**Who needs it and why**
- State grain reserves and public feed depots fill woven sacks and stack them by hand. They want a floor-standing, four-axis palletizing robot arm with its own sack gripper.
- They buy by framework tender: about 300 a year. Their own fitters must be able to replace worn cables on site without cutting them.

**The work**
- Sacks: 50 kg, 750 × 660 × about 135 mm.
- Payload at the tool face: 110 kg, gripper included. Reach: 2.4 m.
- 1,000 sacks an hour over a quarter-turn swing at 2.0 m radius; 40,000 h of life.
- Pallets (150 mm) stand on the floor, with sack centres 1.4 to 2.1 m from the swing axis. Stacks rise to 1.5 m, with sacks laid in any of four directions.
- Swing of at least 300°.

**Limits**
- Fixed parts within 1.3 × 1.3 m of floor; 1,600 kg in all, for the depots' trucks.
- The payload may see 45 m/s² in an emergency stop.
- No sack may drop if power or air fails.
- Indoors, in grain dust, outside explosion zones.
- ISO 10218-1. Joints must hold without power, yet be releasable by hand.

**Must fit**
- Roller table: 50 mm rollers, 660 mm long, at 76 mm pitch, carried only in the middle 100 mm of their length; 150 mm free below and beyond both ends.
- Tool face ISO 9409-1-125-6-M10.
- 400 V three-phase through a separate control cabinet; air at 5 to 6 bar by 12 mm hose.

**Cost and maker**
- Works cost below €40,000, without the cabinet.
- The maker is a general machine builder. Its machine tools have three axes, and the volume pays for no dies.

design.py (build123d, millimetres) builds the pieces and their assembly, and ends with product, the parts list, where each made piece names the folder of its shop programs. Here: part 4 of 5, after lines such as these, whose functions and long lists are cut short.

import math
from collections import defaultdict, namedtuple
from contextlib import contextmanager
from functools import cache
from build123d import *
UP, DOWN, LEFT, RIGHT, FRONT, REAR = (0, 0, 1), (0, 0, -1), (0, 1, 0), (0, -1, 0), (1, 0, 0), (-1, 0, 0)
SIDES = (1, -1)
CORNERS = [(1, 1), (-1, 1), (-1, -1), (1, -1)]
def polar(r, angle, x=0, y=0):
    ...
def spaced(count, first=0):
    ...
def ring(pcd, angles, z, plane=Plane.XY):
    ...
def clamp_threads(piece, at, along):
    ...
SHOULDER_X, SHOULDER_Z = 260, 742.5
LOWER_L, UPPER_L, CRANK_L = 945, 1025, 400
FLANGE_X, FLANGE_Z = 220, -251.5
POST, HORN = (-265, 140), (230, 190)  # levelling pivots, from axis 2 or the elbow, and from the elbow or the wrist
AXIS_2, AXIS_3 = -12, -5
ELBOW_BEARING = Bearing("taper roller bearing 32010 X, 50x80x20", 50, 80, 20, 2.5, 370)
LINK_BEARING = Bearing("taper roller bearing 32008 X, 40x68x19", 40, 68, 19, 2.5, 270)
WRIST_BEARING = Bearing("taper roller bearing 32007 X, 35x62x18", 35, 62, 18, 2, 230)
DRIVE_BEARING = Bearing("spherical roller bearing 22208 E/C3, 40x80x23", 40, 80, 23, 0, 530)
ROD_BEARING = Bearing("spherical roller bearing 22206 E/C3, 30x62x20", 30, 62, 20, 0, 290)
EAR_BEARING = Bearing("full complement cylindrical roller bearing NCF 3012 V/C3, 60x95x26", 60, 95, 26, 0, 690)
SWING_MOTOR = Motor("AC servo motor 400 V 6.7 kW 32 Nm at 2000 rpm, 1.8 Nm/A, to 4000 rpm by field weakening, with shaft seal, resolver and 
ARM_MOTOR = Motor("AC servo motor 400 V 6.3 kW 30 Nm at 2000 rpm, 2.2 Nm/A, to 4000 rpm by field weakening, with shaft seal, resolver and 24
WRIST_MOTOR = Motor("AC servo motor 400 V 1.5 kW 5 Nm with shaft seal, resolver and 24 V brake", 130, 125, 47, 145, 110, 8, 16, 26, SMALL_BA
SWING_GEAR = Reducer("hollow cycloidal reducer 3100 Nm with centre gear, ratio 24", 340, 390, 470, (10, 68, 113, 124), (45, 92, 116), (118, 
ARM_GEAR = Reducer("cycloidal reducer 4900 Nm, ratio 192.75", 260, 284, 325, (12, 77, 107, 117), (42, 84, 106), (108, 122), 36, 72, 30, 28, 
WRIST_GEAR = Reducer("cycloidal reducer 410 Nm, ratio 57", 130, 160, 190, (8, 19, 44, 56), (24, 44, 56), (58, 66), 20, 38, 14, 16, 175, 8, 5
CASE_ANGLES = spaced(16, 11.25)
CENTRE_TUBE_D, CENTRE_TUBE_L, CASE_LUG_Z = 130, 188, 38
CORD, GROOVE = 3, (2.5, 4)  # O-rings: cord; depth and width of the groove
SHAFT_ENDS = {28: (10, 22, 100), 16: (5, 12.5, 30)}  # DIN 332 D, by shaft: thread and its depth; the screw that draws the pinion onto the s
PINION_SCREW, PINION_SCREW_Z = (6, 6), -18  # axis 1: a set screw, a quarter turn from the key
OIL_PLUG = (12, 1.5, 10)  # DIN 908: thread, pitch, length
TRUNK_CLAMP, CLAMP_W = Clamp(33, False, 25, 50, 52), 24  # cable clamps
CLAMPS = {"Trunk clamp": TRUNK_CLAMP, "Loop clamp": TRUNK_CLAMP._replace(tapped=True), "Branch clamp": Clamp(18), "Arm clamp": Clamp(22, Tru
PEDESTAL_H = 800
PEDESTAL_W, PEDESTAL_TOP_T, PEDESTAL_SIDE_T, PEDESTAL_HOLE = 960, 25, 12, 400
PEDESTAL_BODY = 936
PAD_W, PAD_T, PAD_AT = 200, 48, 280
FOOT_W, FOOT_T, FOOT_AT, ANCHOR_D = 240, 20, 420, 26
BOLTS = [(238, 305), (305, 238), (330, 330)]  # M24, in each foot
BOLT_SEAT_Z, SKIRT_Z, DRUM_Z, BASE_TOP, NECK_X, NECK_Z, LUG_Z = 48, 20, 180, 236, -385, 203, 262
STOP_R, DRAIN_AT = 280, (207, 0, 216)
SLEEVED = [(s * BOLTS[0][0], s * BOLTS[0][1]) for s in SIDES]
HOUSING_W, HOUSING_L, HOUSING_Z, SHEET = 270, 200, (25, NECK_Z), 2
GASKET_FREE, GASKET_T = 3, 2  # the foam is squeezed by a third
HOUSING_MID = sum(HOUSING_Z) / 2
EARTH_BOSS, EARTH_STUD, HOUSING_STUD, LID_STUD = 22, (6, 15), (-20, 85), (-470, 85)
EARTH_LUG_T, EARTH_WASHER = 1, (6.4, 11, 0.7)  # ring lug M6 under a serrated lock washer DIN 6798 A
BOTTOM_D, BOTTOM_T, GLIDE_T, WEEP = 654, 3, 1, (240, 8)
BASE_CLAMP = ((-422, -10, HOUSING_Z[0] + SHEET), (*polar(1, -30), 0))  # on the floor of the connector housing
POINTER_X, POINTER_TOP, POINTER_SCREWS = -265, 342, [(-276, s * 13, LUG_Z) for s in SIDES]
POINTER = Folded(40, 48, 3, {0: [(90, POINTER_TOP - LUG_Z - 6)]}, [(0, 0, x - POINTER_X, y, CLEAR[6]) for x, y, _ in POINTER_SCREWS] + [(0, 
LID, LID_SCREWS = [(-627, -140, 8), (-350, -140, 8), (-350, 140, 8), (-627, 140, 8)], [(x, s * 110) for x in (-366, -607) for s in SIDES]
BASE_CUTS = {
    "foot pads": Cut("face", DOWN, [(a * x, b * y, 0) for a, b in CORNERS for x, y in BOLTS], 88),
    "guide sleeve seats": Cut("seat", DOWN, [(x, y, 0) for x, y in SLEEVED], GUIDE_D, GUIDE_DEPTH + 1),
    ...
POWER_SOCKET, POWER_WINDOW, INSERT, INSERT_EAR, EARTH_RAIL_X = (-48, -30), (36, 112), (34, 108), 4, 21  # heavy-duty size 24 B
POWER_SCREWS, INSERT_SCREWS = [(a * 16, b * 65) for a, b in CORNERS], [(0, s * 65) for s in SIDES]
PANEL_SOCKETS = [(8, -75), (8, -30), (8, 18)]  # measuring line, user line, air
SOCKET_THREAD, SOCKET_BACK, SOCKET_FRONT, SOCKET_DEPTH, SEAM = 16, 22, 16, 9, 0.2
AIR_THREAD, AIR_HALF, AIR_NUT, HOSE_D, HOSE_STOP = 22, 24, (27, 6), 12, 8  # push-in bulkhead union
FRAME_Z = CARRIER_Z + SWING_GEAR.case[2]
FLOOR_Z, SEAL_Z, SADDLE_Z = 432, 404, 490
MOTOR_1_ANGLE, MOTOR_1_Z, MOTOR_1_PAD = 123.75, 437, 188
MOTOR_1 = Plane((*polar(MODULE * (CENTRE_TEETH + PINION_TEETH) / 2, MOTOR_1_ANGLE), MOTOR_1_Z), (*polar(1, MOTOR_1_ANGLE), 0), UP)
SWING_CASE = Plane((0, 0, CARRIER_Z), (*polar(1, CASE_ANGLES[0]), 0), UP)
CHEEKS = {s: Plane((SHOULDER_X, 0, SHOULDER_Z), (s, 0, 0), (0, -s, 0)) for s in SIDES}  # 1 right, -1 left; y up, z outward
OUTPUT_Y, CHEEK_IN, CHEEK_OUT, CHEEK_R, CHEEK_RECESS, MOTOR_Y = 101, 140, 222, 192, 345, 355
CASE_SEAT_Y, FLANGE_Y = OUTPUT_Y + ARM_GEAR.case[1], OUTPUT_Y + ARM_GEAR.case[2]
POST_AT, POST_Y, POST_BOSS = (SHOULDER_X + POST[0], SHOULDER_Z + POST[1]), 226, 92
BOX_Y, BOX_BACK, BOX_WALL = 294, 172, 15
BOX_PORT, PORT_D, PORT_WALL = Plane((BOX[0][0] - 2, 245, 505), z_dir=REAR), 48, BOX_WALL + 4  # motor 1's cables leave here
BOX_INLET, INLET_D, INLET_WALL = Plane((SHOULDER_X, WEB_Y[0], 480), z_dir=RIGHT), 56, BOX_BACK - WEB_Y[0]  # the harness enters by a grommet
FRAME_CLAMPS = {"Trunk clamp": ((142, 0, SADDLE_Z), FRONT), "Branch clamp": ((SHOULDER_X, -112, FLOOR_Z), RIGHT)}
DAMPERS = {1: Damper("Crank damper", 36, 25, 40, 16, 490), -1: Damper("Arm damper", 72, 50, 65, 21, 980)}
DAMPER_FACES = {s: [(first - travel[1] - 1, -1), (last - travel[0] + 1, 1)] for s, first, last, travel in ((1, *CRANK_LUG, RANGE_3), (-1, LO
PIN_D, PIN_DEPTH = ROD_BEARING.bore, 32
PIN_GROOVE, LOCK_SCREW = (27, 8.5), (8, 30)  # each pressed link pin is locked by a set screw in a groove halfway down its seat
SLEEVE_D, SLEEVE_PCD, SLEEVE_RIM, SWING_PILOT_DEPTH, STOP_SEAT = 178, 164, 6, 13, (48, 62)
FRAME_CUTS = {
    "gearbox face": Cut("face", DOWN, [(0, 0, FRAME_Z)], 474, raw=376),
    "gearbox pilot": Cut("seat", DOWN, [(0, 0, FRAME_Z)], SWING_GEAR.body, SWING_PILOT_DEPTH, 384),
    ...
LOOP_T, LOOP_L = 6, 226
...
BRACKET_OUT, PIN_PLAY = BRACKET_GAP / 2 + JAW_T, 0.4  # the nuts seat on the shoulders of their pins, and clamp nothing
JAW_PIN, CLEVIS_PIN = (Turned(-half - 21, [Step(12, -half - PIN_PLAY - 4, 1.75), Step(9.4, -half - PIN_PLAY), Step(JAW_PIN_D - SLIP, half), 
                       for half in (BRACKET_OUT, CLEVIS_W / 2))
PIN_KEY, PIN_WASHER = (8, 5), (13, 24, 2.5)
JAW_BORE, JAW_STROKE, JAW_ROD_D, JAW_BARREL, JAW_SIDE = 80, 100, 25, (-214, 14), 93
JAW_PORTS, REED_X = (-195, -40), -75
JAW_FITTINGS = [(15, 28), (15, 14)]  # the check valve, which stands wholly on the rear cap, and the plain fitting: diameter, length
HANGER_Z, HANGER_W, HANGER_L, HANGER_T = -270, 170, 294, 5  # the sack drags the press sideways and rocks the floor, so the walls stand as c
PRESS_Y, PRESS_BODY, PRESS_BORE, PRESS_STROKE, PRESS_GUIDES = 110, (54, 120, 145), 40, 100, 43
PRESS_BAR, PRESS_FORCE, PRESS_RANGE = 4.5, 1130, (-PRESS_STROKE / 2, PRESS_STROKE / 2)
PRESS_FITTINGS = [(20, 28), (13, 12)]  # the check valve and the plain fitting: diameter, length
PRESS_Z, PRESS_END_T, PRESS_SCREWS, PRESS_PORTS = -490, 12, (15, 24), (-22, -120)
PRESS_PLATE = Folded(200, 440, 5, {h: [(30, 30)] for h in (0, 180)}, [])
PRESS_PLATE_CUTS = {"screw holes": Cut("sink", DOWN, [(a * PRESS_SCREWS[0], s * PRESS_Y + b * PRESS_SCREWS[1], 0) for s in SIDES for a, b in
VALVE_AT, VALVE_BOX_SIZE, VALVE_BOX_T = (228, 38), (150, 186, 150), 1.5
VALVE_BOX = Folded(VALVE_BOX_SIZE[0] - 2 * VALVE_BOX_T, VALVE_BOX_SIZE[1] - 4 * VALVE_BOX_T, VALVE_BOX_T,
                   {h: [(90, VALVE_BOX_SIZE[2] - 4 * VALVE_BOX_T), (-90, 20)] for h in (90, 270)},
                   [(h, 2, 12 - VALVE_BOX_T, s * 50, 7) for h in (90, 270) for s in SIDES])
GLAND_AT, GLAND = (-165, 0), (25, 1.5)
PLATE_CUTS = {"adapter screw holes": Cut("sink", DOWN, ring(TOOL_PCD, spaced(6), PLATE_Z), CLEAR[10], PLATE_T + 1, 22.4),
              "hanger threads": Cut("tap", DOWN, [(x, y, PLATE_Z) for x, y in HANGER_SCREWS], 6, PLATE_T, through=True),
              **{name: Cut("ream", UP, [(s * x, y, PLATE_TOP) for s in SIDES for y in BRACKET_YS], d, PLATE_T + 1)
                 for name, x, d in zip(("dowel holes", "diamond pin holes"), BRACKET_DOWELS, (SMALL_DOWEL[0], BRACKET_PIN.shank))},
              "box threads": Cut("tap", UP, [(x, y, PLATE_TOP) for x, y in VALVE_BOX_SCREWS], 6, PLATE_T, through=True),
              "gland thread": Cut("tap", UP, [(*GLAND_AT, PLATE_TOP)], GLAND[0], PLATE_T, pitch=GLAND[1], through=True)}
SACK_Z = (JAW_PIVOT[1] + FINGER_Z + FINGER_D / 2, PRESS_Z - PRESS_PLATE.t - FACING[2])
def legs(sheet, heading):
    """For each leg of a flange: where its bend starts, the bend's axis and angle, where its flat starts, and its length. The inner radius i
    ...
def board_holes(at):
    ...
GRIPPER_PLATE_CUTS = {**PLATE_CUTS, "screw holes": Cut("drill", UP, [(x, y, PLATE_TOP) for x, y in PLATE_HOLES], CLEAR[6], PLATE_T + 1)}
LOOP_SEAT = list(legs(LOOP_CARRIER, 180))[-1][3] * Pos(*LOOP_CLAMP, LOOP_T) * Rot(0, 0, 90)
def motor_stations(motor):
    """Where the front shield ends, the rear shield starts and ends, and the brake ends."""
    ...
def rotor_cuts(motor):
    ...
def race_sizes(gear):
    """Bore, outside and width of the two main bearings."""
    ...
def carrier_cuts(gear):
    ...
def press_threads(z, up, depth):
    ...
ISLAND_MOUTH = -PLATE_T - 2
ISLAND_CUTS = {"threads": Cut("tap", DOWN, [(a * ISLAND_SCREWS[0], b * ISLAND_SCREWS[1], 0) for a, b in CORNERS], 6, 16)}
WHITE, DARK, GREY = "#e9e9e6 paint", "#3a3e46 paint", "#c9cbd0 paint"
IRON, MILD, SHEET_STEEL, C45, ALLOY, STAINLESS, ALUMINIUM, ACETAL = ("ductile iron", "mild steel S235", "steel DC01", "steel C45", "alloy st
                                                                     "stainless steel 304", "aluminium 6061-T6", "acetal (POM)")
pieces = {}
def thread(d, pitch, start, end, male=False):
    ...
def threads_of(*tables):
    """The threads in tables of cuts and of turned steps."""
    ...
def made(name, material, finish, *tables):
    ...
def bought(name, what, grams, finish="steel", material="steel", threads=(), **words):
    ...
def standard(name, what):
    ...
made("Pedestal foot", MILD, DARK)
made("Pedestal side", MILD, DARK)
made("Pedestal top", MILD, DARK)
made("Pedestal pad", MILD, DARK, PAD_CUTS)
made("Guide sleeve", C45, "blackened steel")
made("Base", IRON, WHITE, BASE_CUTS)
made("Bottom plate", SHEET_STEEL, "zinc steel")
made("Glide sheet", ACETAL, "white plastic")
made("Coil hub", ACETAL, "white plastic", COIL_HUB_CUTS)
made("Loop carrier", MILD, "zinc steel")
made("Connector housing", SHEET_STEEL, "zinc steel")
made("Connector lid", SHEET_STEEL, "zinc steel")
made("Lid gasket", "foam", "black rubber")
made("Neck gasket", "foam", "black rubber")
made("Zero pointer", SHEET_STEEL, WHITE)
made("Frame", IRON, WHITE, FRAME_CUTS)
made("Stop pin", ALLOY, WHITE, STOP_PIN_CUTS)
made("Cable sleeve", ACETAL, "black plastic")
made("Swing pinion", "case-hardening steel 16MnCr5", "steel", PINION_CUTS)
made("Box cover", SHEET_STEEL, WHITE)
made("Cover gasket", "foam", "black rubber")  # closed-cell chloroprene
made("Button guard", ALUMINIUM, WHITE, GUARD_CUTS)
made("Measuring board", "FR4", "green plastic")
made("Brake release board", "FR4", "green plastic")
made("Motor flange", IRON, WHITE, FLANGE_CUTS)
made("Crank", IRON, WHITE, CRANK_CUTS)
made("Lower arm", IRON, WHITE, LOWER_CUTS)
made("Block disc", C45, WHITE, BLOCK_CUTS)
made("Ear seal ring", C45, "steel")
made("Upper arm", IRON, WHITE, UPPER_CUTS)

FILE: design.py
made("Left elbow shaft", ALLOY, "steel", LEFT_ELBOW_SHAFT)
made("Right elbow shaft", ALLOY, "steel", RIGHT_ELBOW_SHAFT)
made("Elbow support ring", C45, "steel")
made("Drive rod", IRON, WHITE)
made("Rod shaft", ALLOY, "steel")
made("Thrust washer", C45, "steel")
made("Drive rod seal", ACETAL, "white plastic")
made("Link", IRON, WHITE, LINK_CUTS)
made("Link support ring", C45, "steel")
made("Link pin", ALLOY, "steel", LINK_PIN_CUTS)
made("Lower levelling rod", IRON, WHITE)
made("Upper levelling rod", IRON, WHITE)
made("Sealing ring", ACETAL, "white plastic")
made("Locking washer", C45, WHITE)
made("Wrist housing", IRON, WHITE, WRIST_CUTS)
made("Wrist shaft", ALLOY, "steel", WRIST_SHAFT)
made("Hose bracket", SHEET_STEEL, WHITE)
made("Wrist pointer", SHEET_STEEL, WHITE)
made("Socket bracket", SHEET_STEEL, WHITE)
made("Turning disc", C45, WHITE, DISC_CUTS)
made("Adapter", ALUMINIUM, "aluminium", ADAPTER_CUTS)
made("Gripper plate", ALUMINIUM, DARK, GRIPPER_PLATE_CUTS)
made("Plain bracket", ALUMINIUM, DARK, BRACKET_CUTS)
made("Cylinder bracket", ALUMINIUM, DARK, BRACKET_CUTS)
made("Swing arm", ALUMINIUM, "aluminium", SWING_ARM_CUTS)
made("Drive arm", ALUMINIUM, "aluminium", SWING_ARM_CUTS)
made("Tie rod", ALUMINIUM, "aluminium", TIE_CUTS)
made("Finger bar", ALUMINIUM, "aluminium", BAR_CUTS)
made("Finger block", STAINLESS, "stainless steel")
made("Finger", STAINLESS, "stainless steel")
made("Jaw pin", "stainless steel 303", "stainless steel", JAW_PIN)
made("Clevis pin", "stainless steel 303", "stainless steel", CLEVIS_PIN)
made("Jaw spacer", ALUMINIUM, "aluminium")
made("Press hanger", "aluminium 5052-H32", DARK)
made("Press plate", "aluminium 5052-H32", "aluminium")
made("Press facing", "rubber NBR", "black rubber")
made("Valve box", "aluminium 5052-H32", GREY)
made("Valve box side", "aluminium 5052-H32", GREY)

DRIVES = {"Swing": (SWING_MOTOR, SWING_GEAR), "Arm": (ARM_MOTOR, ARM_GEAR), "Wrist": (WRIST_MOTOR, WRIST_GEAR)}
PINION_ENDS = {"Arm": MOTOR_Y - OUTPUT_Y - ARM_GEAR.plates[2], "Wrist": MOTOR_4_Z - WRIST_OUT_Z - WRIST_GEAR.plates[2]}
MOTOR_SHARES = {"housing": (0.24, WHITE), "cover": (0.03, WHITE), "stator": (0.38, "copper"), "rotor": (0.2, "steel"), "brake": (0.11, "blackened steel"), "resolver": (0.014, "brass"), "bearing": (0.013, "steel")}
GEAR_PIECES = {"case": WHITE, "carrier": "steel", "disc": "steel", "crankshaft": "steel", "bearing": "steel"}
RUBBER = ("black rubber", "rubber NBR")
for size, (motor, gear) in DRIVES.items():
    bought(f"{size} motor seal", motor.name, 0.2 * motor.bearing.bore, *RUBBER)
    bought(f"{size} reducer seal", gear.name, 0.4 * gear.out, *RUBBER)
    for piece, (share, finish) in MOTOR_SHARES.items():
        bought(f"{size} motor {piece}", motor.name, 1000 * motor.kg * share, finish, threads=threads_of(rotor_cuts(motor)) * (piece == "rotor"))
    for (piece, finish), kg in zip(GEAR_PIECES.items(), gear.kg):
        bought(f"{size} reducer {piece}", gear.name, 1000 * kg, finish,
               threads=threads_of(carrier_cuts(gear)) * (piece == "carrier") + threads_of(SYNC_CUTS) * (piece == "case" and gear is WRIST_GEAR))
bought("Centre gear", SWING_GEAR.name, 9000)
bought("Arm pinion", ARM_GEAR.name, 900)
bought("Wrist pinion", WRIST_GEAR.name, 110)
for name, bearing in (("Elbow", ELBOW_BEARING), ("Link", LINK_BEARING), ("Wrist", WRIST_BEARING), ("Drive rod", DRIVE_BEARING), ("Rod", ROD_BEARING), ("Ear", EAR_BEARING)):
    bought(f"{name} bearing inner", bearing.name, 0.6 * bearing.grams)
    bought(f"{name} bearing outer", bearing.name, 0.4 * bearing.grams)
bought("Oil seal", "radial shaft seal 130x160x12 NBR", 130, *RUBBER)
bought("Elbow seal", "radial shaft seal 62x80x8 NBR", 25, *RUBBER)
bought("Collar seal", "radial shaft seal with dust lip {}x{}x{} NBR".format(*COLLAR_SEAL), 28, *RUBBER)
for name, sizes in EAR_SEALS.items():
    bought(f"Ear {name} seal", "radial shaft seal {}x{}x{} NBR".format(*sizes), 28, *RUBBER)
bought("Link seal", "radial shaft seal 52x68x8 NBR", 20, *RUBBER)
bought("Wrist seal", "radial shaft seal with dust lip 45x55x7 NBR", 12, *RUBBER)
bought("Link cap", "sealing cap 100x8, rubber-coated steel", 70, WHITE)
bought("Wrist cap", "sealing cap 68x8, rubber-coated steel", 35, WHITE)
bought("Pin plug", "protective plug with grip for a 30 mm bore", 3, "black plastic", "LDPE")
bought("Grease nipple", "grease nipple DIN 71412 A, M6", 2, "zinc steel", threads=[thread(6, 1, (0, 0, 0), (0, 0, -NIPPLE_L), True)])
LOCK_NUTS = {"Elbow": (50, 70, 11), "Link": (40, 58, 9), "Wrist": (35, 52, 8)}
for name, (d, outside, width) in LOCK_NUTS.items():
    bought(f"{name} lock nut", f"lock nut KM{d // 5}, M{d}x1.5, set with threadlocker", 0.0058 * (outside ** 2 - d ** 2) * width, threads=[thread(d, 1.5, (0, 0, 0), (0, 0, width))])
for name, what, grams in (("Oil plug", "screw plug DIN 908 M12x1.5 with captive seal", 14), ("Taper plug", "taper plug DIN 906 M12x1.5 with sealant", 7)):
    bought(name, what, grams, threads=[thread(*OIL_PLUG[:2], (0, 0, 0), (0, 0, -OIL_PLUG[2]), True)])
for damper in DAMPERS.values():
    bought(damper.name, f"stop block 79x52x{damper.width} of cast polyurethane 95 Shore A, bonded to a slotted steel shoe", damper.grams, "#dcdcd4 plastic", "polyurethane")
bought("Buffer", "elastomer buffer 70x44x18 on a steel plate", 110, WHITE, "polyurethane")
for name, clamp in CLAMPS.items():
    bought(name, f"hinged cable clamp {clamp.bore} mm" + ", tapped M6" * clamp.tapped, 60 if clamp.bore == TRUNK_CLAMP.bore else 45, "black plastic", "PA6-GF30",
           [thread(6, 1, (0, s * clamp.pitch / 2, 0), (0, s * clamp.pitch / 2, clamp.height)) for s in SIDES] * clamp.tapped)
bought("Power socket", "heavy-duty bulkhead housing 24 B for a rear-mounted insert, with flange seal, IP67", 170, "grey paint", "aluminium",
       [thread(4, 0.7, (x, y, 0), (x, y, -6)) for x, y in POWER_SCREWS + INSERT_SCREWS])
bought("Power insert", "heavy-duty module frame 24 B with leading PE contact, earth rail and screen clamps, four crimp modules of 3 poles 40 A 690 V and one of 6 poles 16 A", 260, "grey plastic", "PC V0")
for name, poles in (("Signal socket", 8), ("User socket", 12)):
    bought(name, f"M12 {poles}-pole screened bulkhead feed-through, pluggable on both sides, M16x1.5, IP67", 40, "chrome", "brass", [thread(SOCKET_THREAD, 1.5, (0, 0, 0), (0, 0, SOCKET_BACK), True)])
bought("Air coupling", "push-in bulkhead union for 12 mm hose, M22x1.5, 16 bar", 85, "chrome", "brass", [thread(AIR_THREAD, 1.5, (0, 0, 0), (0, 0, AIR_HALF - 3), True)])
bought("Bulkhead nut M22", "bulkhead nut M22x1.5", 12, "chrome", "brass", [thread(AIR_THREAD, 1.5, (0, 0, 0), (0, 0, AIR_NUT[1]))])
bought("Earth stud", "flush self-clinching stud M6 x 15, zinc plated", 3.5, threads=[thread(6, 1, (0, 0, SHEET), (0, 0, EARTH_STUD[1]), True)])
bought("Cover grommet", "split oval cable grommet 76x36", 25, *RUBBER)

bought("Port grommet", f"split cable grommet {PORT_D} x {PORT_WALL}, IP65", 8, *RUBBER)
bought("Inlet grommet", f"split multi-cable grommet {INLET_D} x {INLET_WALL}, IP65", 60, *RUBBER)
bought("Button cap", "sealing cap for a push button, 10 mm", 1, *RUBBER)
bought("Release label", "printed self-adhesive aluminium label 50x28: prop the arm before releasing a brake", 2, "#f2c230 paint", "aluminium")
bought("Standoff M3x10", "blind self-clinching standoff M3 x 10 for a 4.2 hole", 0.8, threads=[thread(3, 0.5, (0, 0, STANDOFF_L), (0, 0, STANDOFF_L - 6))])
for d, head, shank, _ in (BRACKET_PIN, ADAPTER_PIN):
    bought(f"Diamond pin {d}x{head}", f"shouldered diamond locating pin, hardened and ground, head {d} e7 x {head}, shank {shank} r6", 0.006 * d ** 2 * head)
bought("Trunnion bush", "sintered bronze bush 20x26x15", 21, "bronze", "sintered bronze")
bought("Jaw bush", "sintered bronze bush 20x24x20", 19, "bronze", "sintered bronze")
JAW_CYLINDER = "pneumatic end-lock cylinder 80 x 100, 10 bar, locking at full extension with 3450 N, with front trunnions, rod clevis ISO 8140, throttle fittings, a check valve in the rear port, piloted from the front, and reed switch"
bought("Jaw cylinder", JAW_CYLINDER, 3560, "aluminium", "aluminium")
bought("Jaw piston", JAW_CYLINDER, 1550, "chrome")
PRESS_CYLINDER = "guided pneumatic cylinder 40 x 100, 10 bar, with fittings and a check valve in the upper port, piloted from the lower"
bought("Press cylinder", PRESS_CYLINDER, 1700, "aluminium", "aluminium", threads_of(press_threads(HANGER_Z, UP, 16)))
bought("Press piston", PRESS_CYLINDER, 1100, "chrome", threads=threads_of(press_threads(PRESS_Z, DOWN, PRESS_END_T)))
bought("Earth lock washer", "serrated lock washer DIN 6798 A 6.4", 0.4)
bought("Valve island", f"valve island 24 V with four double-solenoid 5/2 valves, inlet check valve, regulator at {PRESS_BAR} bar and pressure switch for the press, silencers, two sensor inputs and push-in fittings",
       1500, "aluminium", "aluminium", threads_of(ISLAND_CUTS))
bought("Hose gland", "cable gland M25x1.5 with split insert", 25, "black plastic", "PA6", [thread(*GLAND, (0, 0, 0), (0, 0, -PLATE_T), True)])
bought("Sack", "filled woven sack, 50 kg", 50000, "#c8ad62 plastic", "fabric", prop=True)

# ================================================================ Places and order of assembly
SHOULDER = Vector(SHOULDER_X, SHOULDER_Z)
ELBOW = SHOULDER + Vector(polar(LOWER_L, 90 - AXIS_2))
WRIST_PIVOT = ELBOW + Vector(polar(UPPER_L, -AXIS_3))
CRANK_PIN = SHOULDER - Vector(polar(CRANK_L, -AXIS_3))
ROBOT = Pos(0, 0, PEDESTAL_H) * Rot(0, 0, -90)
FLIP = Rot(180, 0, 0)


def side_view(at, angle=0, z=0):
    return ROBOT * Rot(90, 0, 0) * Pos(at.X, at.Y, z) * Rot(0, 0, -angle)


LOWER, CRANK, UPPER, LINK = side_view(SHOULDER, AXIS_2), side_view(SHOULDER, AXIS_3), side_view(ELBOW, AXIS_3), side_view(ELBOW)
WRIST = ROBOT * Pos(WRIST_PIVOT.X, 0, WRIST_PIVOT.Y)
TOOL = WRIST * Pos(FLANGE_X, 0, FLANGE_Z) * Rot(0, 0, 90)
PANEL = ROBOT * Plane((NECK_X - HOUSING_L, 0, HOUSING_MID), UP, FRONT).location
LOOP = ROBOT * Plane(LOOP_AT, UP, FRONT).location
COVER = ROBOT * Plane.XZ.offset(-BOX_Y - GASKET_T).location
MOTORS = {1: ROBOT * MOTOR_1.location, 2: ROBOT * CHEEKS[-1].offset(MOTOR_Y).location, 3: ROBOT * CHEEKS[1].offset(MOTOR_Y).location,
          4: WRIST * Pos(FLANGE_X, 0, MOTOR_4_Z) * Rot(0, 0, -90)}
JAWS = {"left": TOOL, "right": TOOL * Rot(0, 0, 180)}
VALVES = TOOL * Pos(*VALVE_AT, PLATE_TOP)
places, bodies, joins, benches = defaultdict(list), defaultdict(list), [], [[]]


def point(at, *xyz):
    return [round(v, 3) for v in (at * Pos(*xyz)).position]


def heading(at, way=UP):
    return [round(v, 6) for v in (at * Pos(*way)).position - at.position]


def place(piece, at, body):
    places[piece].append(at)
    bodies[body].append(f"{piece}-{len(places[piece])}")
    return bodies[body][-1]


def bring(names, at, *moves):
    """A step of the order. Moves lead from the place outward, in the frame at; a number is a move along its z."""
    path = [Vector(heading(at, move if isinstance(move, tuple) else (0, 0, move))) for move in moves]
    way = {"path": [list(p) for p in path]} if len(path) > 1 else {"from": list(path[0].normalized()), "travel": round(path[0].length)} if path else {}
    benches[-1].append({"put": names, **way})


def fit(piece, at, body, *moves, **held):
    """Place one copy and bring it; held names its joins, such as press=copy."""
    name = place(piece, at, body)
    bring([name], at, *moves)
    joins.extend([name, other, how] for how, others in held.items() for other in ([others] if isinstance(others, str) else others))
    return name


def fit_all(piece, ats, body, *moves):
    names = [place(piece, at, body) for at in ats]
    bring(names, ats[0], *moves)
    return names


@contextmanager
def on_bench(group, at, *moves):
    """What is fitted inside is built aside, and brought as one."""
    benches.append([])
    yield
    steps = benches.pop()
    benches[-1].append({"group": group, "steps": steps})
    bring(["@" + group], at, *moves)


def mouths(at, cut, above=0):
    return [at * Plane(p, z_dir=cut.up).offset(above).location for p in cut.points]


def screws(d, length, ats, body, *moves, finish=None):
    """Class 12.9. All screws, set screws and stub shafts go in with medium-strength threadlocker."""
    name = standard(f"Screw M{d}x{length}", f"ISO4762 M{d}x{length}")
    pieces[name].update({"finish": finish} if finish else {})
    return fit_all(name, ats, body, *(moves or [length + 2]))


def fit_bearing(name, at, inner, outer, travel):
    """inner and outer are (body, the copy that the ring is pressed to)."""
    rings = [place(f"{name} bearing {which}", at, body) for which, (body, _) in (("inner", inner), ("outer", outer))]
    bring(rings, at, travel)
    joins.extend([copy, seat, "press"] for copy, (_, seat) in zip(rings, (inner, outer)))


def following(piece, k=1):
    return f"{piece}-{len(places[piece]) + k}"


def fit_o_ring(bore, at, body):
    benches[-1].append({"put": [place(standard(f"O-ring {bore}", f"ORING {bore}x{CORD}"), at, body)], "in_place": "opened"})


def fit_reducer(size, axis, at, fixed, moving, travel):
    gear = DRIVES[size][1]
    a, b, _ = gear.plates
    with on_bench(f"reducer {axis}", at, travel):
        unit = [place(f"{size} reducer case", at, fixed), place(f"{size} reducer carrier", output := at * Rot(0, 0, moving[1]), moving[0])]
        unit += [place(f"{size} reducer bearing", at * Pos(0, 0, z), fixed) for z in (a - race_sizes(gear)[2], b)]
        unit += [place(f"{size} reducer disc", output * Pos(0, 0, k * ((b - a) / 2 - 0.25)) * Rot(0, 0, 120 * k), moving[0]) for k in (0, 1)]
        unit += [place(f"{size} reducer crankshaft", output * Pos(*polar(gear.crank_r, angle)), moving[0]) for angle in spaced(3)]
        if gear is SWING_GEAR:
            unit.append(place("Centre gear", output * Rot(0, 0, MOTOR_1_ANGLE), "centre gear"))
        unit.append(place(f"{size} reducer seal", at * Pos(0, 0, gear.case[0]), fixed))
        joins.append([unit[-1], unit[0], "press"])
        bring(unit, at)
        fit_o_ring(round(gear.body - 2 * GROOVE[0]), at * Pos(0, 0, gear.case[2] + 3 + GROOVE[1] / 2), fixed)


def fit_motor(size, axis, body):
    motor, at, rotor = DRIVES[size][0], MOTORS[axis], f"rotor {axis}"
    with on_bench(f"motor {axis}", at, 260 if size == "Arm" else 80):
        unit = [place(f"{size} motor {piece}", at, body) for piece in ("housing", "stator", "brake", "cover")]
        unit += [place(f"{size} motor bearing", at * Pos(0, 0, z), body) for z in (3, motor_stations(motor)[1])]
        unit += [place(f"{size} motor resolver", at * Pos(0, 0, motor.length), body), place(f"{size} motor rotor", at, rotor)]
        unit.append(place(f"{size} motor seal", at * FLIP, body))
        joins.append([unit[-1], unit[0], "press"])
        bring(unit, at)
        fit(f"{size} pinion", at, rotor, -70)
        if size in PINION_ENDS:
            d, _, length = SHAFT_ENDS[motor.shaft]
            screws(d, length, [at * Pos(0, 0, -PINION_ENDS[size]) * FLIP], rotor)
        else:
            fit(standard("Set screw M6x6", "ISO4026 M6x6"), at * Plane((0, motor.shaft / 2 + PINION_SCREW[1], PINION_SCREW_Z), z_dir=LEFT).location, rotor, 10)
        fit_o_ring(round(motor.pilot - 2 * GROOVE[0]), at * Pos(0, 0, -2 - GROOVE[1] / 2), body)
    screws(motor.screw, 35 if motor.screw == 12 else 25, [at * Pos(p) for p in ring(motor.pcd, spaced(4, 45), 1.5 * motor.screw)], body, finish=None if size == "Wrist" else WHITE)


def fit_clamp(piece, at, body, *moves, wall=0, screw=55):
    """A cable clamp with its two screws: from above, or from behind a wall."""
    fit(piece, at, body, *moves)
    seats = [at * Pos(0, s * CLAMPS[piece].pitch / 2, -wall if wall else CLAMPS[piece].height) * (FLIP if wall else Pos()) for s in SIDES]
    return screws(6, screw, seats, body, finish=WHITE if piece == "Arm clamp" else None)[-1]


def fit_bulkhead(piece, at, body, wall):
    fit(piece, at, body, -30)
    fit("Bulkhead nut M22" if piece == "Air coupling" else standard("Thin nut M16", "ISO4035 M16x1.5"), at * Pos(0, 0, wall), body, 25)


def fit_earth_nut(stud):
    on_lug = stud * Pos(0, 0, SHEET + EARTH_LUG_T)
    fit("Earth lock washer", on_lug, "base", 15)
    fit(standard("Lock nut M6", "ISO7040 M6"), on_lug * Pos(0, 0, EARTH_WASHER[2]), "base", 15)


def lock_pins(at, cuts, body):
    cut = cuts["set screw thread"]
    fit_all(standard("Set screw M8x30", "ISO4026 M8x30"), mouths(at, cut, LOCK_SCREW[1] - cut.depth - (PIN_D - PIN_GROOVE[0]) / 2), body, 45)


def fit_shoulder(axis, s, moving):
    cheek = ROBOT * CHEEKS[s].location
    fit_reducer("Arm", axis, cheek * Pos(0, 0, OUTPUT_Y), "frame", moving, 140)
    flange = cheek * Pos(0, 0, FLANGE_Y)
    fit("Motor flange", flange, "frame", 120)
    screws(12, 70, mouths(flange, FLANGE_CUTS["screw seats"], -FLANGE_CUTS["screw seats"].depth), "frame", finish=WHITE)
    fit_all("Oil plug", mouths(flange, FLANGE_CUTS["plug threads"]), "frame", 15)


def build_pedestal():
    turns = [ROBOT * Rot(0, 0, a) for a in spaced(4)]
    feet = fit_all("Pedestal foot", [t * Pos(FOOT_AT, FOOT_AT, -PEDESTAL_H) for t in turns], "base")
    walls = []
    for k, t in enumerate(turns):  # MAG fillet welds
        walls.append(fit("Pedestal side", t * Pos(0, PEDESTAL_SIDE_T - PEDESTAL_BODY / 2, FOOT_T - PEDESTAL_H) * Rot(90, 0, 0), "base", (0, 50, 0), weld=[feet[k - 1], feet[k - 2], *walls[-1:], *walls[:k == 3]]))
    top = fit("Pedestal top", ROBOT * Pos(0, 0, -PAD_T - PEDESTAL_TOP_T), "base", 50, weld=walls)
    for t in turns:
        fit("Pedestal pad", t * Pos(PAD_AT, PAD_AT), "base", 50, weld=top)
    fit_all("Guide sleeve", [ROBOT * Pos(*p) for p in SLEEVED], "base", 20)


def build_axis_1():
    with on_bench("swing unit", ROBOT, 100):
        frame = fit("Frame", ROBOT, "frame")
        fit("Oil seal", ROBOT * Pos(0, 0, SEAL_Z + 13) * FLIP, "frame", 80, press=frame)
        fit_reducer("Swing", 1, ROBOT * SWING_CASE.location, "frame", ("base", -CASE_ANGLES[0]), -100)
        screws(12, 100, mouths(ROBOT, FRAME_CUTS["swing gearbox threads"], SWING_GEAR.case[2] - CASE_LUG_Z), "frame", finish=WHITE)
        with on_bench("base", ROBOT, -100):
            fit("Base", ROBOT, "base")
            fit_all(standard("O-ring 35", f"ORING 35x{CORD}"), mouths(ROBOT, BASE_CUTS["O-ring seats"], -1.2), "base", 10)
            fit_all("Taper plug", mouths(ROBOT, BASE_CUTS["plug thread"]), "base", 15)
        screws(16, 55, mouths(ROBOT, BASE_CUTS["gearbox screw seats"], -2), "base")
        fit("Cable sleeve", ROBOT * Pos(0, 0, FLOOR_Z), "frame", 70)
        screws(5, 12, mouths(ROBOT, FRAME_CUTS["sleeve threads"], SLEEVE_RIM)[:2], "frame")
        fit("Loop carrier", LOOP, "frame", (2, 0, 0), (0, LOOP_AT.Y, -56), (-480, 0, 0))
        screws(5, 20, mouths(ROBOT, FRAME_CUTS["sleeve threads"], SLEEVE_RIM + LOOP_T)[2:], "frame")
        fit_clamp("Loop clamp", LOOP * LOOP_SEAT, "frame", 2, (0, -150, 0), wall=LOOP_T, screw=20)
        floor = ROBOT * Pos(0, 0, SKIRT_Z)
        with on_bench("bottom", floor, -60):
            fit("Bottom plate", floor * Pos(0, 0, -GLIDE_T - BOTTOM_T), "base")
            fit("Glide sheet", floor * Pos(0, 0, -GLIDE_T), "base", 20)
            fit("Coil hub", floor, "base", 20)
            screws(6, 16, mouths(floor, COIL_HUB_CUTS["threads"], GLIDE_T + BOTTOM_T), "base")
        screws(6, 16, mouths(ROBOT, BASE_CUTS["bottom threads"], GLIDE_T + BOTTOM_T), "base")
    for a, b in CORNERS:
        seats, outward = [ROBOT * Pos(a * x, b * y, BOLT_SEAT_Z) for x, y in BOLTS], (200 * a, 200 * b, 0)
        fit_all(standard("Washer M24", "ISO7089 M24"), seats, "base", 20, outward)
        fit_all(standard("Bolt M24x90", "ISO4017 M24x90"), [at * Pos(0, 0, 4) for at in seats], "base", 95, outward)
    fit("Stop pin", ROBOT * Pos(STOP_R, 0, FRAME_Z + 1), "frame", -66, (150, 0, 0))
    screws(12, 30, mouths(ROBOT, FRAME_CUTS["stop pin screw seat"], -FRAME_CUTS["stop pin screw seat"].depth), "frame")
    fit("Zero pointer", ROBOT * Pos(POINTER_X, 0, LUG_Z), "base", (-80, 0, 0))
    screws(6, 12, mouths(ROBOT, BASE_CUTS["pointer threads"], POINTER.t), "base")
    for (piece, seat), screw in zip(FRAME_CLAMPS.items(), (60, 55)):
        fit_clamp(piece, ROBOT * Plane(*seat, UP).location, "frame", 50, screw=screw)
    for s, damper in DAMPERS.items():
        for face, way in DAMPER_FACES[s]:
            at = side_view(SHOULDER, -face, s * (CHEEK_IN - damper.width / 2)) * (FLIP if way < 0 else Pos()) * Pos(0, 0, -damper.width / 2)
            bring([place(damper.name, at, "frame")], side_view(SHOULDER), -s * (damper.width + 2), (400, 0, 0))
        seats = mouths(ROBOT, FRAME_CUTS[f"{'right' if s > 0 else 'left'} damper threads"], CHEEK_IN - damper.seat - CASE_SEAT_Y)
        screws(8, damper.screw, [at * FLIP for at in seats], "frame", damper.width + 20)
    for cut in ("plug thread", "rim plug thread"):
        fit_all("Taper plug", mouths(ROBOT, FRAME_CUTS[cut]), "frame", 15)
    fit_motor("Swing", 1, "frame")
    fit("Port grommet", ROBOT * BOX_PORT.location, "frame", 25, snap=frame)
    fit("Inlet grommet", ROBOT * BOX_INLET.location, "frame", 40, snap=frame)
    fit("Link pin", side_view(Vector(POST_AT), z=POST_Y), "frame", 40, press=frame)
    lock_pins(ROBOT, FRAME_CUTS, "frame")


def build_shoulder():
    fit_shoulder(3, 1, ("crank", -AXIS_3))
    fit("Crank", CRANK, "crank", -36, (0, 420, 0))
    benches[-1][-1]["turn"] = {"at": point(CRANK), "axis": heading(CRANK, DOWN), "angle": 30}  # raised, to pass motor 1
    screws(12, 35, mouths(CRANK, CRANK_CUTS["screw seats"], DISC_Y[0] - ARM_SCREW_SEAT), "crank")
    with on_bench("lower arm", LOWER, (320, 300, 0)):
        arm = fit("Lower arm", LOWER, "lower arm")
        fit("Ear inner seal", LOWER * Pos(0, 0, EAR_Y[0] + 0.5), "lower arm", 50, press=arm)
        fit_bearing("Ear", LOWER * Pos(0, 0, EAR_SEAT), ("crank", "Block disc-1"), ("lower arm", arm), 35)
        fit("Ear outer seal", LOWER * Pos(0, 0, EAR_Y[1]) * FLIP, "lower arm", -15, press=arm)
        fit("Ear seal ring", CRANK, "crank", 15)
        for face in (Pos(), FLIP):
            fit("Collar seal", LOWER * Pos(0, LOWER_L) * face * Pos(0, 0, SEAL_FACE), "lower arm", -15, (130, 0, 0), press=arm)
        for (x, y), z, screw in zip(LOWER_CLAMPS, LOWER_BOSSES, (60, 80)):  # through the left window
            fit_clamp("Arm clamp", LOWER * Pos(x, y, LOWER_PAD) * Rot(0, 0, 90), "lower arm", 5, (550 - y, x - 42, 0), -110, wall=LOWER_PAD - z, screw=screw)
        fit("Buffer", LOWER * Plane((*BUFFER_AT, 0), LEFT, REAR).location, "lower arm", 20)
        screws(6, 20, mouths(LOWER, LOWER_CUTS["buffer threads"], 8), "lower arm")
    fit("Block disc", CRANK, "crank", -320)
    screws(8, 65, mouths(CRANK, BLOCK_CUTS["screw seats"], -BLOCK_CUTS["screw seats"].depth), "crank")
    fit_all("Taper plug", mouths(CRANK, BLOCK_CUTS["grease plug thread"]), "crank", 15)
    fit_shoulder(2, -1, ("lower arm", AXIS_2))
    screws(12, 35, [LOWER * Pos(p) for p in ring(ARM_GEAR.out_pcd, ARM_SCREWS, -ARM_SCREW_SEAT)], "lower arm", 56, (400, 0, 0))
    fit_motor("Arm", 3, "frame")
    fit_motor("Arm", 2, "frame")


def build_elbow():
    with on_bench("upper arm", LOWER, (0, 200, 0)):
        fit("Upper arm", UPPER, "upper arm")
        for (x, y), z, screw, way in zip(UPPER_CLAMPS, UPPER_BOSSES, (60, 45), (((-150, 0, 0), (0, -170, 0)), ((20, 0, 0), (0, 120, 0)))):
            fit_clamp("Arm clamp", UPPER * Pos(x, y, UPPER_PAD), "upper arm", 9, *way, wall=UPPER_PAD - z, screw=screw)
    for shaft, at in (("Right elbow shaft", UPPER), ("Left elbow shaft", UPPER * FLIP)):
        name = fit(shaft, at, "upper arm", 120)
        fit_bearing("Elbow", at * Pos(0, 0, ELBOW_SEAT), ("upper arm", name), ("lower arm", "Lower arm-1"), 140)
        fit("Elbow support ring", at, "upper arm", 120)
        fit("Elbow seal", at * Pos(0, 0, ELBOW_NUT_Z - 1) * FLIP, "lower arm", -120, press="Lower arm-1")
        fit("Elbow lock nut", at * Pos(0, 0, ELBOW_NUT_Z), "upper arm", 110)
    at, ends = side_view(CRANK_PIN, AXIS_2 - 90), (("crank", "Crank-1", CRANK, CRANK_CUTS), ("upper arm", "Upper arm-1", UPPER, UPPER_CUTS))
    with on_bench("drive rod", CRANK, (-130, 0, 0)):
        rod = fit("Drive rod", at, "drive rod")
        for k, (body, *_) in enumerate(ends):
            eye = at * Pos(k * LOWER_L, 0)
            fit_bearing("Drive rod", eye * Pos(0, 0, -DRIVE_BEARING.width / 2), (body, following("Rod shaft", k + 1)), ("drive rod", rod), 40)
            for face in (eye, eye * FLIP):
                fit("Drive rod seal", face, "drive rod", 15, press=rod)
                fit("Thrust washer", face, body, 15)
    for body, fork, at, cuts in ends:
        fit("Rod shaft", at * Pos(-CRANK_L, 0), body, 100, press=fork)
        fit_all(standard("Set screw M8x30", "ISO4026 M8x30"), mouths(at, cuts["set screw thread"], LOCK_SCREW[1] - cuts["set screw thread"].depth), body, 45)

def build_wrist():
    with on_bench("wrist", WRIST, (150, 0, 0)):
        housing = fit("Wrist housing", WRIST, "wrist")
        fit("Link pin", side_view(WRIST_PIVOT + Vector(HORN), z=HORN_Y), "wrist", 40, press=housing)
        lock_pins(WRIST, WRIST_CUTS, "wrist")
        fit("Pin plug", side_view(WRIST_PIVOT + Vector(HORN), z=HORN_PLATE_Y[0]) * FLIP, "wrist", 15, press=housing)
        fit_reducer("Wrist", 4, WRIST * Pos(FLANGE_X, 0, WRIST_OUT_Z), "wrist", ("tool", 90), -40)
        screws(8, 40, mouths(WRIST, WRIST_CUTS["gearbox threads"], WRIST_GEAR.case[2] - WRIST_GEAR.case[1]), "wrist")
        fit_all("Oil plug", mouths(TOOL * Pos(0, 0, DISC_SEAT), carrier_cuts(WRIST_GEAR)["drain thread"]), "tool", 15)
        fit("Turning disc", TOOL, "tool", -20)
        screws(10, 30, mouths(TOOL, DISC_CUTS["screw seats"], -DISC_CUTS["screw seats"].depth), "tool")
        screws(6, 12, mouths(TOOL, DISC_CUTS["gauge thread"]), "tool")
        gearbox = WRIST * Pos(FLANGE_X, 0, WRIST_OUT_Z)
        fit("Wrist pointer", gearbox * Plane((0, SYNC_Y, SYNC_Z), REAR, LEFT).location, "wrist", 15)
        screws(4, 8, mouths(gearbox, SYNC_CUTS["pointer threads"], SYNC_T), "wrist")
        fit_clamp("Wrist clamp", WRIST * Plane(*WRIST_CLAMP, UP).location, "wrist", 50)
        fit_motor("Wrist", 4, "wrist")
        for cut in ("plug thread", "filler thread"):
            fit_all("Oil plug", mouths(WRIST, WRIST_CUTS[cut]), "wrist", 15)
        bracket = side_view(WRIST_PIVOT + Vector(SOCKET_BRACKET_AT), z=HORN_PLATE_Y[1])
        with on_bench("wrist sockets", bracket, (120, 0, 0)):
            fit("Socket bracket", bracket, "wrist")
            *_, leg, _ = next(legs(SOCKET_BRACKET, 270))
            for piece, at in zip(("User socket", "Air coupling"), WRIST_SOCKETS):
                fit_bulkhead(piece, bracket * leg * Pos(*at), "wrist", SOCKET_BRACKET.t)
        screws(6, 12, mouths(WRIST, WRIST_CUTS["socket bracket threads"], SOCKET_BRACKET.t), "wrist")
        bracket = side_view(WRIST_PIVOT + Vector(HOSE_BRACKET_AT), z=HORN_PLATE_Y[1])
        fit("Hose bracket", bracket, "wrist", 20)
        screws(8, 25, mouths(WRIST, WRIST_CUTS["horn threads"], HOSE_BRACKET.t)[:2], "wrist")
        *_, leg, _ = next(legs(HOSE_BRACKET, 0))
        fit_clamp("Horn clamp", bracket * leg * Pos(HOSE_BRACKET.holes[-1][2], 0) * FLIP, "wrist", 20, wall=HOSE_BRACKET.t, screw=16)
    for at in (side_view(WRIST_PIVOT), side_view(WRIST_PIVOT) * FLIP):
        shaft = fit("Wrist shaft", at, "upper arm", 100)
        fit("Wrist seal", at * Pos(0, 0, WRIST_EAR[0] + 1), "wrist", 55, press=housing)
        fit_bearing("Wrist", at * Pos(0, 0, WRIST_SEAT), ("upper arm", shaft), ("wrist", housing), 45)
        fit("Wrist lock nut", at * Pos(0, 0, WRIST_NUT_Z), "upper arm", 30)
        fit("Wrist cap", at * Pos(0, 0, WRIST_EAR[1] - WRIST_CAP[1]), "wrist", 15, press=housing)
    for grease, vent in zip(*(mouths(WRIST, WRIST_CUTS[f"{port} threads"]) for port in GREASE_PORTS)):
        fit("Grease nipple", grease, "wrist", 10)
        fit("Set screw M6x6", vent, "wrist", 10)


def fit_levelling_rod(piece, at, body, pins):
    with on_bench(body, at, 50):
        rod = fit(piece, at, body)
        for x, pin in pins.items():
            fit_bearing("Rod", at * Pos(x, 0, -ROD_BEARING.width / 2), pin, (body, rod), 35)
            for face in (Pos(), FLIP):
                fit("Sealing ring", at * Pos(x, 0) * face, body, 15, press=rod)


def build_linkage():
    fit_levelling_rod("Upper levelling rod", side_view(ELBOW + Vector(HORN), AXIS_3, HORN_Y + EYE_MID), "upper rod", {0: ("link", "Link pin-3"), UPPER_L: ("wrist", "Link pin-2")})
    fit("Link support ring", LINK, "upper arm", 95)
    with on_bench("link", LINK, 100):
        link = fit("Link", LINK, "link")
        fit("Link pin", LINK * Pos(*HORN, LINK_Z[0]) * FLIP, "link", 40, press=link)
        fit("Link pin", LINK * Pos(*POST, LINK_Z[1]), "link", 40, press=link)
        lock_pins(LINK, LINK_CUTS, "link")
        for at in (LINK * Pos(0, 0, LINK_SEATS[0]) * FLIP, LINK * Pos(0, 0, LINK_SEATS[1])):
            fit_bearing("Link", at, ("upper arm", "Right elbow shaft-1"), ("link", link), 45)
        fit("Link seal", LINK * Pos(0, 0, LINK_HUB_Z[0] + 1), "link", -15, press=link)
    fit("Link lock nut", LINK * Pos(0, 0, LINK_NUT_Z), "upper arm", 30)
    fit("Link cap", LINK * Pos(0, 0, LINK_HUB_Z[1] - LINK_CAP[1]), "link", 15, press=link)
    fit_levelling_rod("Lower levelling rod", side_view(Vector(POST_AT), AXIS_2 - 90, POST_Y + EYE_MID), "lower rod", {0: ("frame", "Link pin-1"), LOWER_L: ("link", "Link pin-4")})
    for at, body in zip(places["Link pin"], ("frame", "wrist", "link", "link")):
        fit("Locking washer", at, body, 20)
        screw = fit(standard("Countersunk screw M10x35", "ISO10642 M10x35"), at * Pos(0, 0, WASHER_TOP), body, 37)
    return screw


def connect_base():
    """The harness has come down axis 1 and out of the base's window. The connector housing goes on over its ends, and they are plugged in from inside."""
    fit("Neck gasket", ROBOT * Plane.YZ.offset(NECK_X - GASKET_T).location, "base", -20, glue="Base-1")  # self-adhesive
    power, stud = PANEL * Pos(*POWER_SOCKET), PANEL * Pos(*HOUSING_STUD)
    with on_bench("connector housing", PANEL, -40):
        housing = fit("Connector housing", PANEL, "base")
        fit("Earth stud", stud, "base", -20, press=housing)
        fit("Power socket", power, "base", -30)
        screws(4, 8, [power * Pos(*at, SHEET) for at in POWER_SCREWS], "base")
        for piece, at in zip(("Signal socket", "User socket", "Air coupling"), PANEL_SOCKETS):
            fit_bulkhead(piece, PANEL * Pos(*at), "base", SHEET)
    screws(6, 16, mouths(ROBOT, BASE_CUTS["housing threads"], SHEET + GASKET_T), "base")
    fit("Power insert", power, "base", 75, (170, 0, 0))
    screws(4, 12, [power * Pos(*at, SHEET + INSERT_EAR) for at in INSERT_SCREWS], "base")
    fit_clamp("Trunk clamp", ROBOT * Plane(*BASE_CLAMP, UP).location, "base", 180, screw=60)
    fit_all(standard("Lock nut M6", "ISO7040 M6"), [ROBOT * Pos(x, y, HOUSING_Z[0]) * FLIP for x, y, _ in clamp_threads("Trunk clamp", *BASE_CLAMP)], "base", 12)
    on_lug, = mouths(ROBOT, BASE_CUTS["earth thread"], EARTH_LUG_T)
    fit("Earth lock washer", on_lug, "base", 15)
    fit(standard("Earth screw", "ISO4762 M6x12"), on_lug * Pos(0, 0, EARTH_WASHER[2]), "base", 15)
    fit_earth_nut(stud)


def fit_pin(piece, at, body, half):
    shoulder = at * FLIP * Pos(0, 0, half + PIN_PLAY)
    fit(piece, at, body, 2 * half + 25)
    fit(standard("Washer M12", "ISO7089 M12"), shoulder, body, 25)
    fit(standard("Lock nut M12", "ISO7040 M12"), shoulder * Pos(0, 0, PIN_WASHER[2]), body, 25)


def build_jaw(side, frame):
    jaw, pivot = f"{side} jaw", frame * Pos(JAW_PIVOT[0], 0, JAW_PIVOT[1])
    upright = lambda at, y: at * Pos(0, y, 0) * Rot(90, 0, 0)
    cylinder = upright(frame * Pos(TRUNNION[0], 0, TRUNNION[1]), -ARM_Y)
    plain, bushed = ({k: upright(frame, y + k * (BRACKET_GAP + JAW_T) / 2) for k in SIDES} for y in (ARM_Y, -ARM_Y))
    seats = [plain[-1], plain[1], *bushed.values()]
    for at in seats:
        fit("Diamond pin 5x8", at * Pos(BRACKET_DOWELS[1], PLATE_Z) * Rot(90, 0, 0), "tool", 15, press="Gripper plate-1")
    for at in seats[:2]:
        fit("Plain bracket", at, "tool", (0, -25, 0))
    with on_bench(f"{side} cylinder in its brackets", frame, -25):
        for k, at in bushed.items():
            if k < 0:
                bring([place("Jaw cylinder", cylinder, f"{side} cylinder"), place("Jaw piston", cylinder, f"{side} piston")], cylinder, 30)
            with on_bench(f"bushed {following('Cylinder bracket')}", at, *[25] * (k < 0)):
                fit("Trunnion bush", at * Pos(*TRUNNION) * (FLIP if k > 0 else Pos()) * Pos(0, 0, -JAW_T / 2), "tool", 15, press=fit("Cylinder bracket", at, "tool"))
    for at in seats:
        fit(standard("Dowel 5x20", "ISO2338 5x20"), mouths(at, BRACKET_CUTS["dowel holes"], PLATE_T - SMALL_DOWEL[1])[0], "tool", 25, press="Gripper plate-1")
        screws(6, 25, mouths(at, BRACKET_CUTS["threads"], PLATE_T), "tool")
    arms = {"Swing arm": upright(pivot, ARM_Y), "Drive arm": upright(pivot, -ARM_Y)}
    with on_bench(jaw, frame, (120, 0, 0)):
        fit("Finger bar", pivot, jaw)
        for piece, at in arms.items():
            arm = fit(piece, at, jaw, (0, 20, 0))
            screws(6, 35, mouths(at, SWING_ARM_CUTS["threads"], BAR[2]), jaw)
            fit("Jaw bush", at * Pos(0, 0, -BUSH_L / 2), jaw, 20, press=arm)
        fit("Jaw bush", at * Pos(*LEVER, -BUSH_L / 2), jaw, 20, press=arm)
        tie = upright(pivot, 0) * Pos(*TIE)
        fit("Tie rod", tie, jaw, (60, 0, 0))
        for end in (tie, tie * FLIP):
            screws(8, 25, [end * Pos(0, 0, TIE_HALF + JAW_T)], jaw)
        for k, y in enumerate(FINGER_YS, 1):
            with on_bench(f"{side} finger {k}", pivot, -30):
                fit("Finger", pivot * Pos(0, y), jaw, -50, weld=fit("Finger block", pivot * Pos(0, y), jaw))  # TIG in the chamfer on top, dressed flush, where the finger bears no bending
        screws(8, 40, [pivot * Pos(FINGER_SCREW_X, y, BAR_Z - FINGER_BLOCK[2]) * FLIP for y in FINGER_YS], jaw)
    for at in (arms["Swing arm"] * Rot(0, 180, 0), arms["Drive arm"]):
        bring([place("Jaw spacer", at * face, "tool") for face in (Pos(), FLIP)], frame, (200, 0, 0))
        fit_pin("Jaw pin", at, "tool", BRACKET_OUT)
    fit_pin("Clevis pin", arms["Drive arm"] * Pos(*LEVER), f"{side} piston", CLEVIS_W / 2)


def build_gripper():
    with on_bench("adapter", TOOL, -20):
        fit("Diamond pin 10x10", TOOL * Pos(TOOL_PCD / 2, 0), "tool", 15, press=fit("Adapter", TOOL, "tool"))
    screws(10, 30, mouths(TOOL, DISC_CUTS["tool threads"], ADAPTER_RIM), "tool")
    fit("Gripper plate", TOOL, "tool", -20)
    fit_all(standard("Countersunk screw M10x30", "ISO10642 M10x30"), mouths(TOOL, PLATE_CUTS["adapter screw holes"]), "tool", 35)
    fit("Hose gland", TOOL * Pos(*GLAND_AT, PLATE_TOP), "tool", 15)
    fit("Valve island", VALVES, "tool", 20)
    screws(6, 25, mouths(VALVES, ISLAND_CUTS["threads"], PLATE_T), "tool")
    with on_bench("press", TOOL, -30):
        fit("Press hanger", TOOL * Pos(0, 0, HANGER_Z), "tool")
        units = [TOOL * Pos(0, s * PRESS_Y) for s in SIDES]
        for at in units:
            bring([place("Press cylinder", at, "tool"), place("Press piston", at, "press plate")], at, -20)
            screws(6, 16, mouths(at, press_threads(HANGER_Z, UP, 16)["threads"], HANGER_T), "tool")
        fit("Press plate", TOOL * Pos(0, 0, PRESS_Z - PRESS_PLATE.t), "press plate", -20)
        fit_all(standard("Countersunk screw M6x16", "ISO10642 M6x16"), mouths(TOOL * Pos(0, 0, PRESS_Z - PRESS_PLATE.t), PRESS_PLATE_CUTS["screw holes"]), "press plate", 20)
        fit("Press facing", TOOL * Pos(0, 0, SACK_Z[1]), "press plate", -10, glue="Press plate-1")
    screws(6, 16, mouths(TOOL, PLATE_CUTS["hanger threads"], HANGER_T), "tool")
    for side, frame in JAWS.items():
        build_jaw(side, frame)
    with on_bench("valve box", VALVES, 90):
        hood = fit("Valve box", VALVES * Pos(0, 0, VALVE_BOX_SIZE[2]) * FLIP, "tool")
        for angle in spaced(2):  # TIG corner welds
            fit("Valve box side", VALVES * Rot(0, 0, angle) * Plane.YZ.offset(VALVE_BOX.length / 2).location, "tool", 10, weld=hood)
    return screws(6, 12, mouths(TOOL, PLATE_CUTS["box threads"], VALVE_BOX_T), "tool")[-1]


def close_covers():
    with on_bench("lid", ROBOT, 20):
        lid = fit("Connector lid", ROBOT * Pos(0, 0, NECK_Z + GASKET_T), "base")
        fit("Lid gasket", ROBOT * Pos(0, 0, NECK_Z + GASKET_T - GASKET_FREE), "base", -10, glue=lid)  # self-adhesive
        stud = ROBOT * Pos(*LID_STUD, NECK_Z + GASKET_T + SHEET) * FLIP
        fit("Earth stud", stud, "base", -20, press=lid)
        fit_earth_nut(stud)
    screws(6, 16, [ROBOT * Pos(x, y, NECK_Z + GASKET_T + SHEET) for x, y in LID_SCREWS], "base")
    fit_all(standard("Lock nut M6", "ISO7040 M6"), [ROBOT * Pos(x, y, NECK_Z - SHEET) * FLIP for x, y in LID_SCREWS[2:]], "base", 12)
    with on_bench("cover", COVER, -60):
        cover = fit("Box cover", COVER, "frame")
        fit("Cover gasket", COVER, "frame", 10)
        fit("Cover grommet", COVER * Pos(*GROMMET_AT), "frame", -10, snap=cover)
        for x, y in BUTTONS:
            fit("Button cap", COVER * Pos(*RELEASE_AT) * Pos(x, y), "frame", -10, snap=cover)
        boards, guard = {"Measuring board": MEASURING_AT, "Brake release board": RELEASE_AT}, COVER * Pos(*RELEASE_AT, -COVER_T)
        posts = [COVER * Pos(x, y, -COVER_T) for at in boards.values() for x, y in board_holes(at)]
        joins.extend([post, cover, "press"] for post in fit_all("Standoff M3x10", posts, "frame", -12))
        fit("Button guard", guard, "frame", -15)
        screws(4, 8, mouths(guard, GUARD_CUTS["threads"], COVER_T), "frame")
        fit("Release label", COVER * Pos(*LABEL_AT, -COVER_T), "frame", -10, glue=cover)  # self-adhesive
        for board, at in boards.items():
            fit(board, COVER * Pos(*at, STANDOFF_L - COVER_T), "frame", 20)
        screws(3, 6, [post * Pos(0, 0, STANDOFF_L + BOARD_T) for post in posts], "frame")
    screws(6, 16, mouths(ROBOT, FRAME_CUTS["cover threads"], GASKET_T + COVER_T), "frame")
    fit("Sack", TOOL, "sack", (0, -750, 0))


build_pedestal()
build_axis_1()
build_shoulder()
build_elbow()
build_wrist()
LAST_OF_THE_ARM = build_linkage()
connect_base()
LAST_BEFORE_WIRING = build_gripper()
close_covers()

# ================================================================ Wiring
def plug(on, by, at, xyz, out, **words):
    return {"on": on, "by": by, "at": point(at, *xyz), "out": heading(at, out), **words}


def held(piece, k=1, xyz=None, along=FRONT, **words):
    at = places[piece][k - 1]
    return {"by": f"{piece}-{k}", "at": point(at, *(xyz or (0, 0, CLAMPS[piece].axis))), "along": heading(at, along), **words}


def led(at, *points):
    return [point(at, *p) for p in points]


def sleeved(*via):
    return {"via": list(via), "cover": "braid"}


def cores(nets, amps, first=1):
    """The cores take the pins in turn, from pin first at the start and from pin 1 at the end."""
    return [[net, str(first + k), str(1 + k), CORE_COLOURS[k], amps] for k, net in enumerate(nets)]


def cable(kind, d, start, end, cores, screen=None):
    """screen: the pin that takes the screen's drain wire at both ends."""
    return {"kind": kind, "d": d, "from": start, "to": end, "cores": cores + [["GND", str(screen), str(screen), "screen", 0]] * bool(screen)}


def servo_cable(axis):
    """Its screen is clamped all round: on the insert's frame, and in the gland of the motor's plug."""
    (mm2, d, kind), amps = SERVO_CABLES[axis], MOTOR_CASES[axis][2]
    phases = [[f"{phase}{axis}", str(3 * axis - 2 + k), MOTOR_PINS[kind][phase], CORE_COLOURS[k], amps] for k, phase in enumerate("UVW")]
    return cable(f"4x{mm2} screened robot servo cable 600 V, black PUR", d, "power", f"motor {axis}", [*phases, ["PE", f"PE{axis}", MOTOR_PINS[kind]["PE"], "green-yellow", 0]])


def earth_lead(name, y, lug, length, *points):
    """From a terminal of its own on the insert's earth rail."""
    return {"name": f"{name} earth", "after": "Earth screw-1", "ends": {"rail": plug("Power insert-1", "ferrule", PANEL * Pos(*POWER_SOCKET), (EARTH_RAIL_X, y, SOCKET_BACK), UP), "lug": lug},
            "runs": [["rail", length, *led(ROBOT, *points), "lug"]], "wires": [["PE", "rail.1", "lug.1", "4 mm2 green-yellow flex"]]}


def coil(start, end, steps=18):
    """Points on a spiral about axis 1; start and end are (angle, radius, height)."""
    rows = [[a + (b - a) * k / steps for a, b in zip(start, end)] for k in range(steps + 1)]
    return led(ROBOT, *[(*polar(r, angle), z) for angle, r, z in rows])


def air_line(name, port, end, length, *points):
    return {"name": name, "after": LAST_BEFORE_WIRING, "ends": {"valve": plug("Valve island-1", "fitting", VALVES, (*port, ISLAND_MOUTH), DOWN), "cylinder": end},
            "runs": [["valve", length, *led(TOOL, *points), "cylinder"]], "cables": [{"kind": "black PU hose 8x5.5", "d": 8, "from": "valve", "to": "cylinder"}]}


def jaw_port(k, x):
    return plug(f"Jaw cylinder-{k}", "fitting", places["Jaw cylinder"][k - 1], (x, -JAW_SIDE / 2 - JAW_FITTINGS[JAW_PORTS.index(x)][1], 0), RIGHT)


def press_port(k, z):
    return plug(f"Press cylinder-{k}", "fitting", places["Press cylinder"][k - 1], (PRESS_BODY[0] / 2 + PRESS_FITTINGS[PRESS_PORTS.index(z)][1], 0, HANGER_Z + z), FRONT)


def reed_lead(k, socket, length, *points):
    return {"name": f"Reed switch {k}", "after": LAST_BEFORE_WIRING,
            "ends": {"switch": plug(f"Jaw cylinder-{k}", "mould", places["Jaw cylinder"][k - 1], (REED_X, 0, -JAW_SIDE / 2 - 4), DOWN),
                     "input": plug("Valve island-1", "M8 3", VALVES, (*socket, ISLAND_MOUTH), DOWN)},
            "runs": [["switch", length, *led(TOOL, *points), "input"]], "cables": [{"kind": "3x0.14 sensor cable", "d": 3, "from": "switch", "to": "input", "amps": 0.02}]}


CORE_COLOURS = ("brown", "black", "grey", "white", "pink", "blue", "red", "violet", "orange")
MOTOR_CASES = {1: ("Swing motor housing-1", SWING_MOTOR, 17.8), 2: ("Arm motor housing-2", ARM_MOTOR, 13.7), 3: ("Arm motor housing-1", ARM_MOTOR, 13.7), 4: ("Wrist motor housing-1", WRIST_MOTOR, 3.5)}  # with amps
SERVO_CABLES = {1: (4, 11.9, "M23 6"), 2: (4, 11.9, "M23 6"), 3: (4, 11.9, "M23 6"), 4: (0.75, 6.9, "M17 4")}  # mm2, diameter, plug
# M23 power insert 5 + PE: its third place is the leading earth contact, and 4 and 5 stay free. M17 power insert 3 + PE.
MOTOR_PINS = {"M23 6": {"U": "1", "V": "2", "PE": "3", "W": "6"}, "M17 4": {"U": "1", "V": "2", "W": "3", "PE": "PE"}}
BOARD_LEADS = {"line": 185, "input 3": 200, "input 4": 200, "brakes": 185, "brake 3": 185, "brake 4": 185}
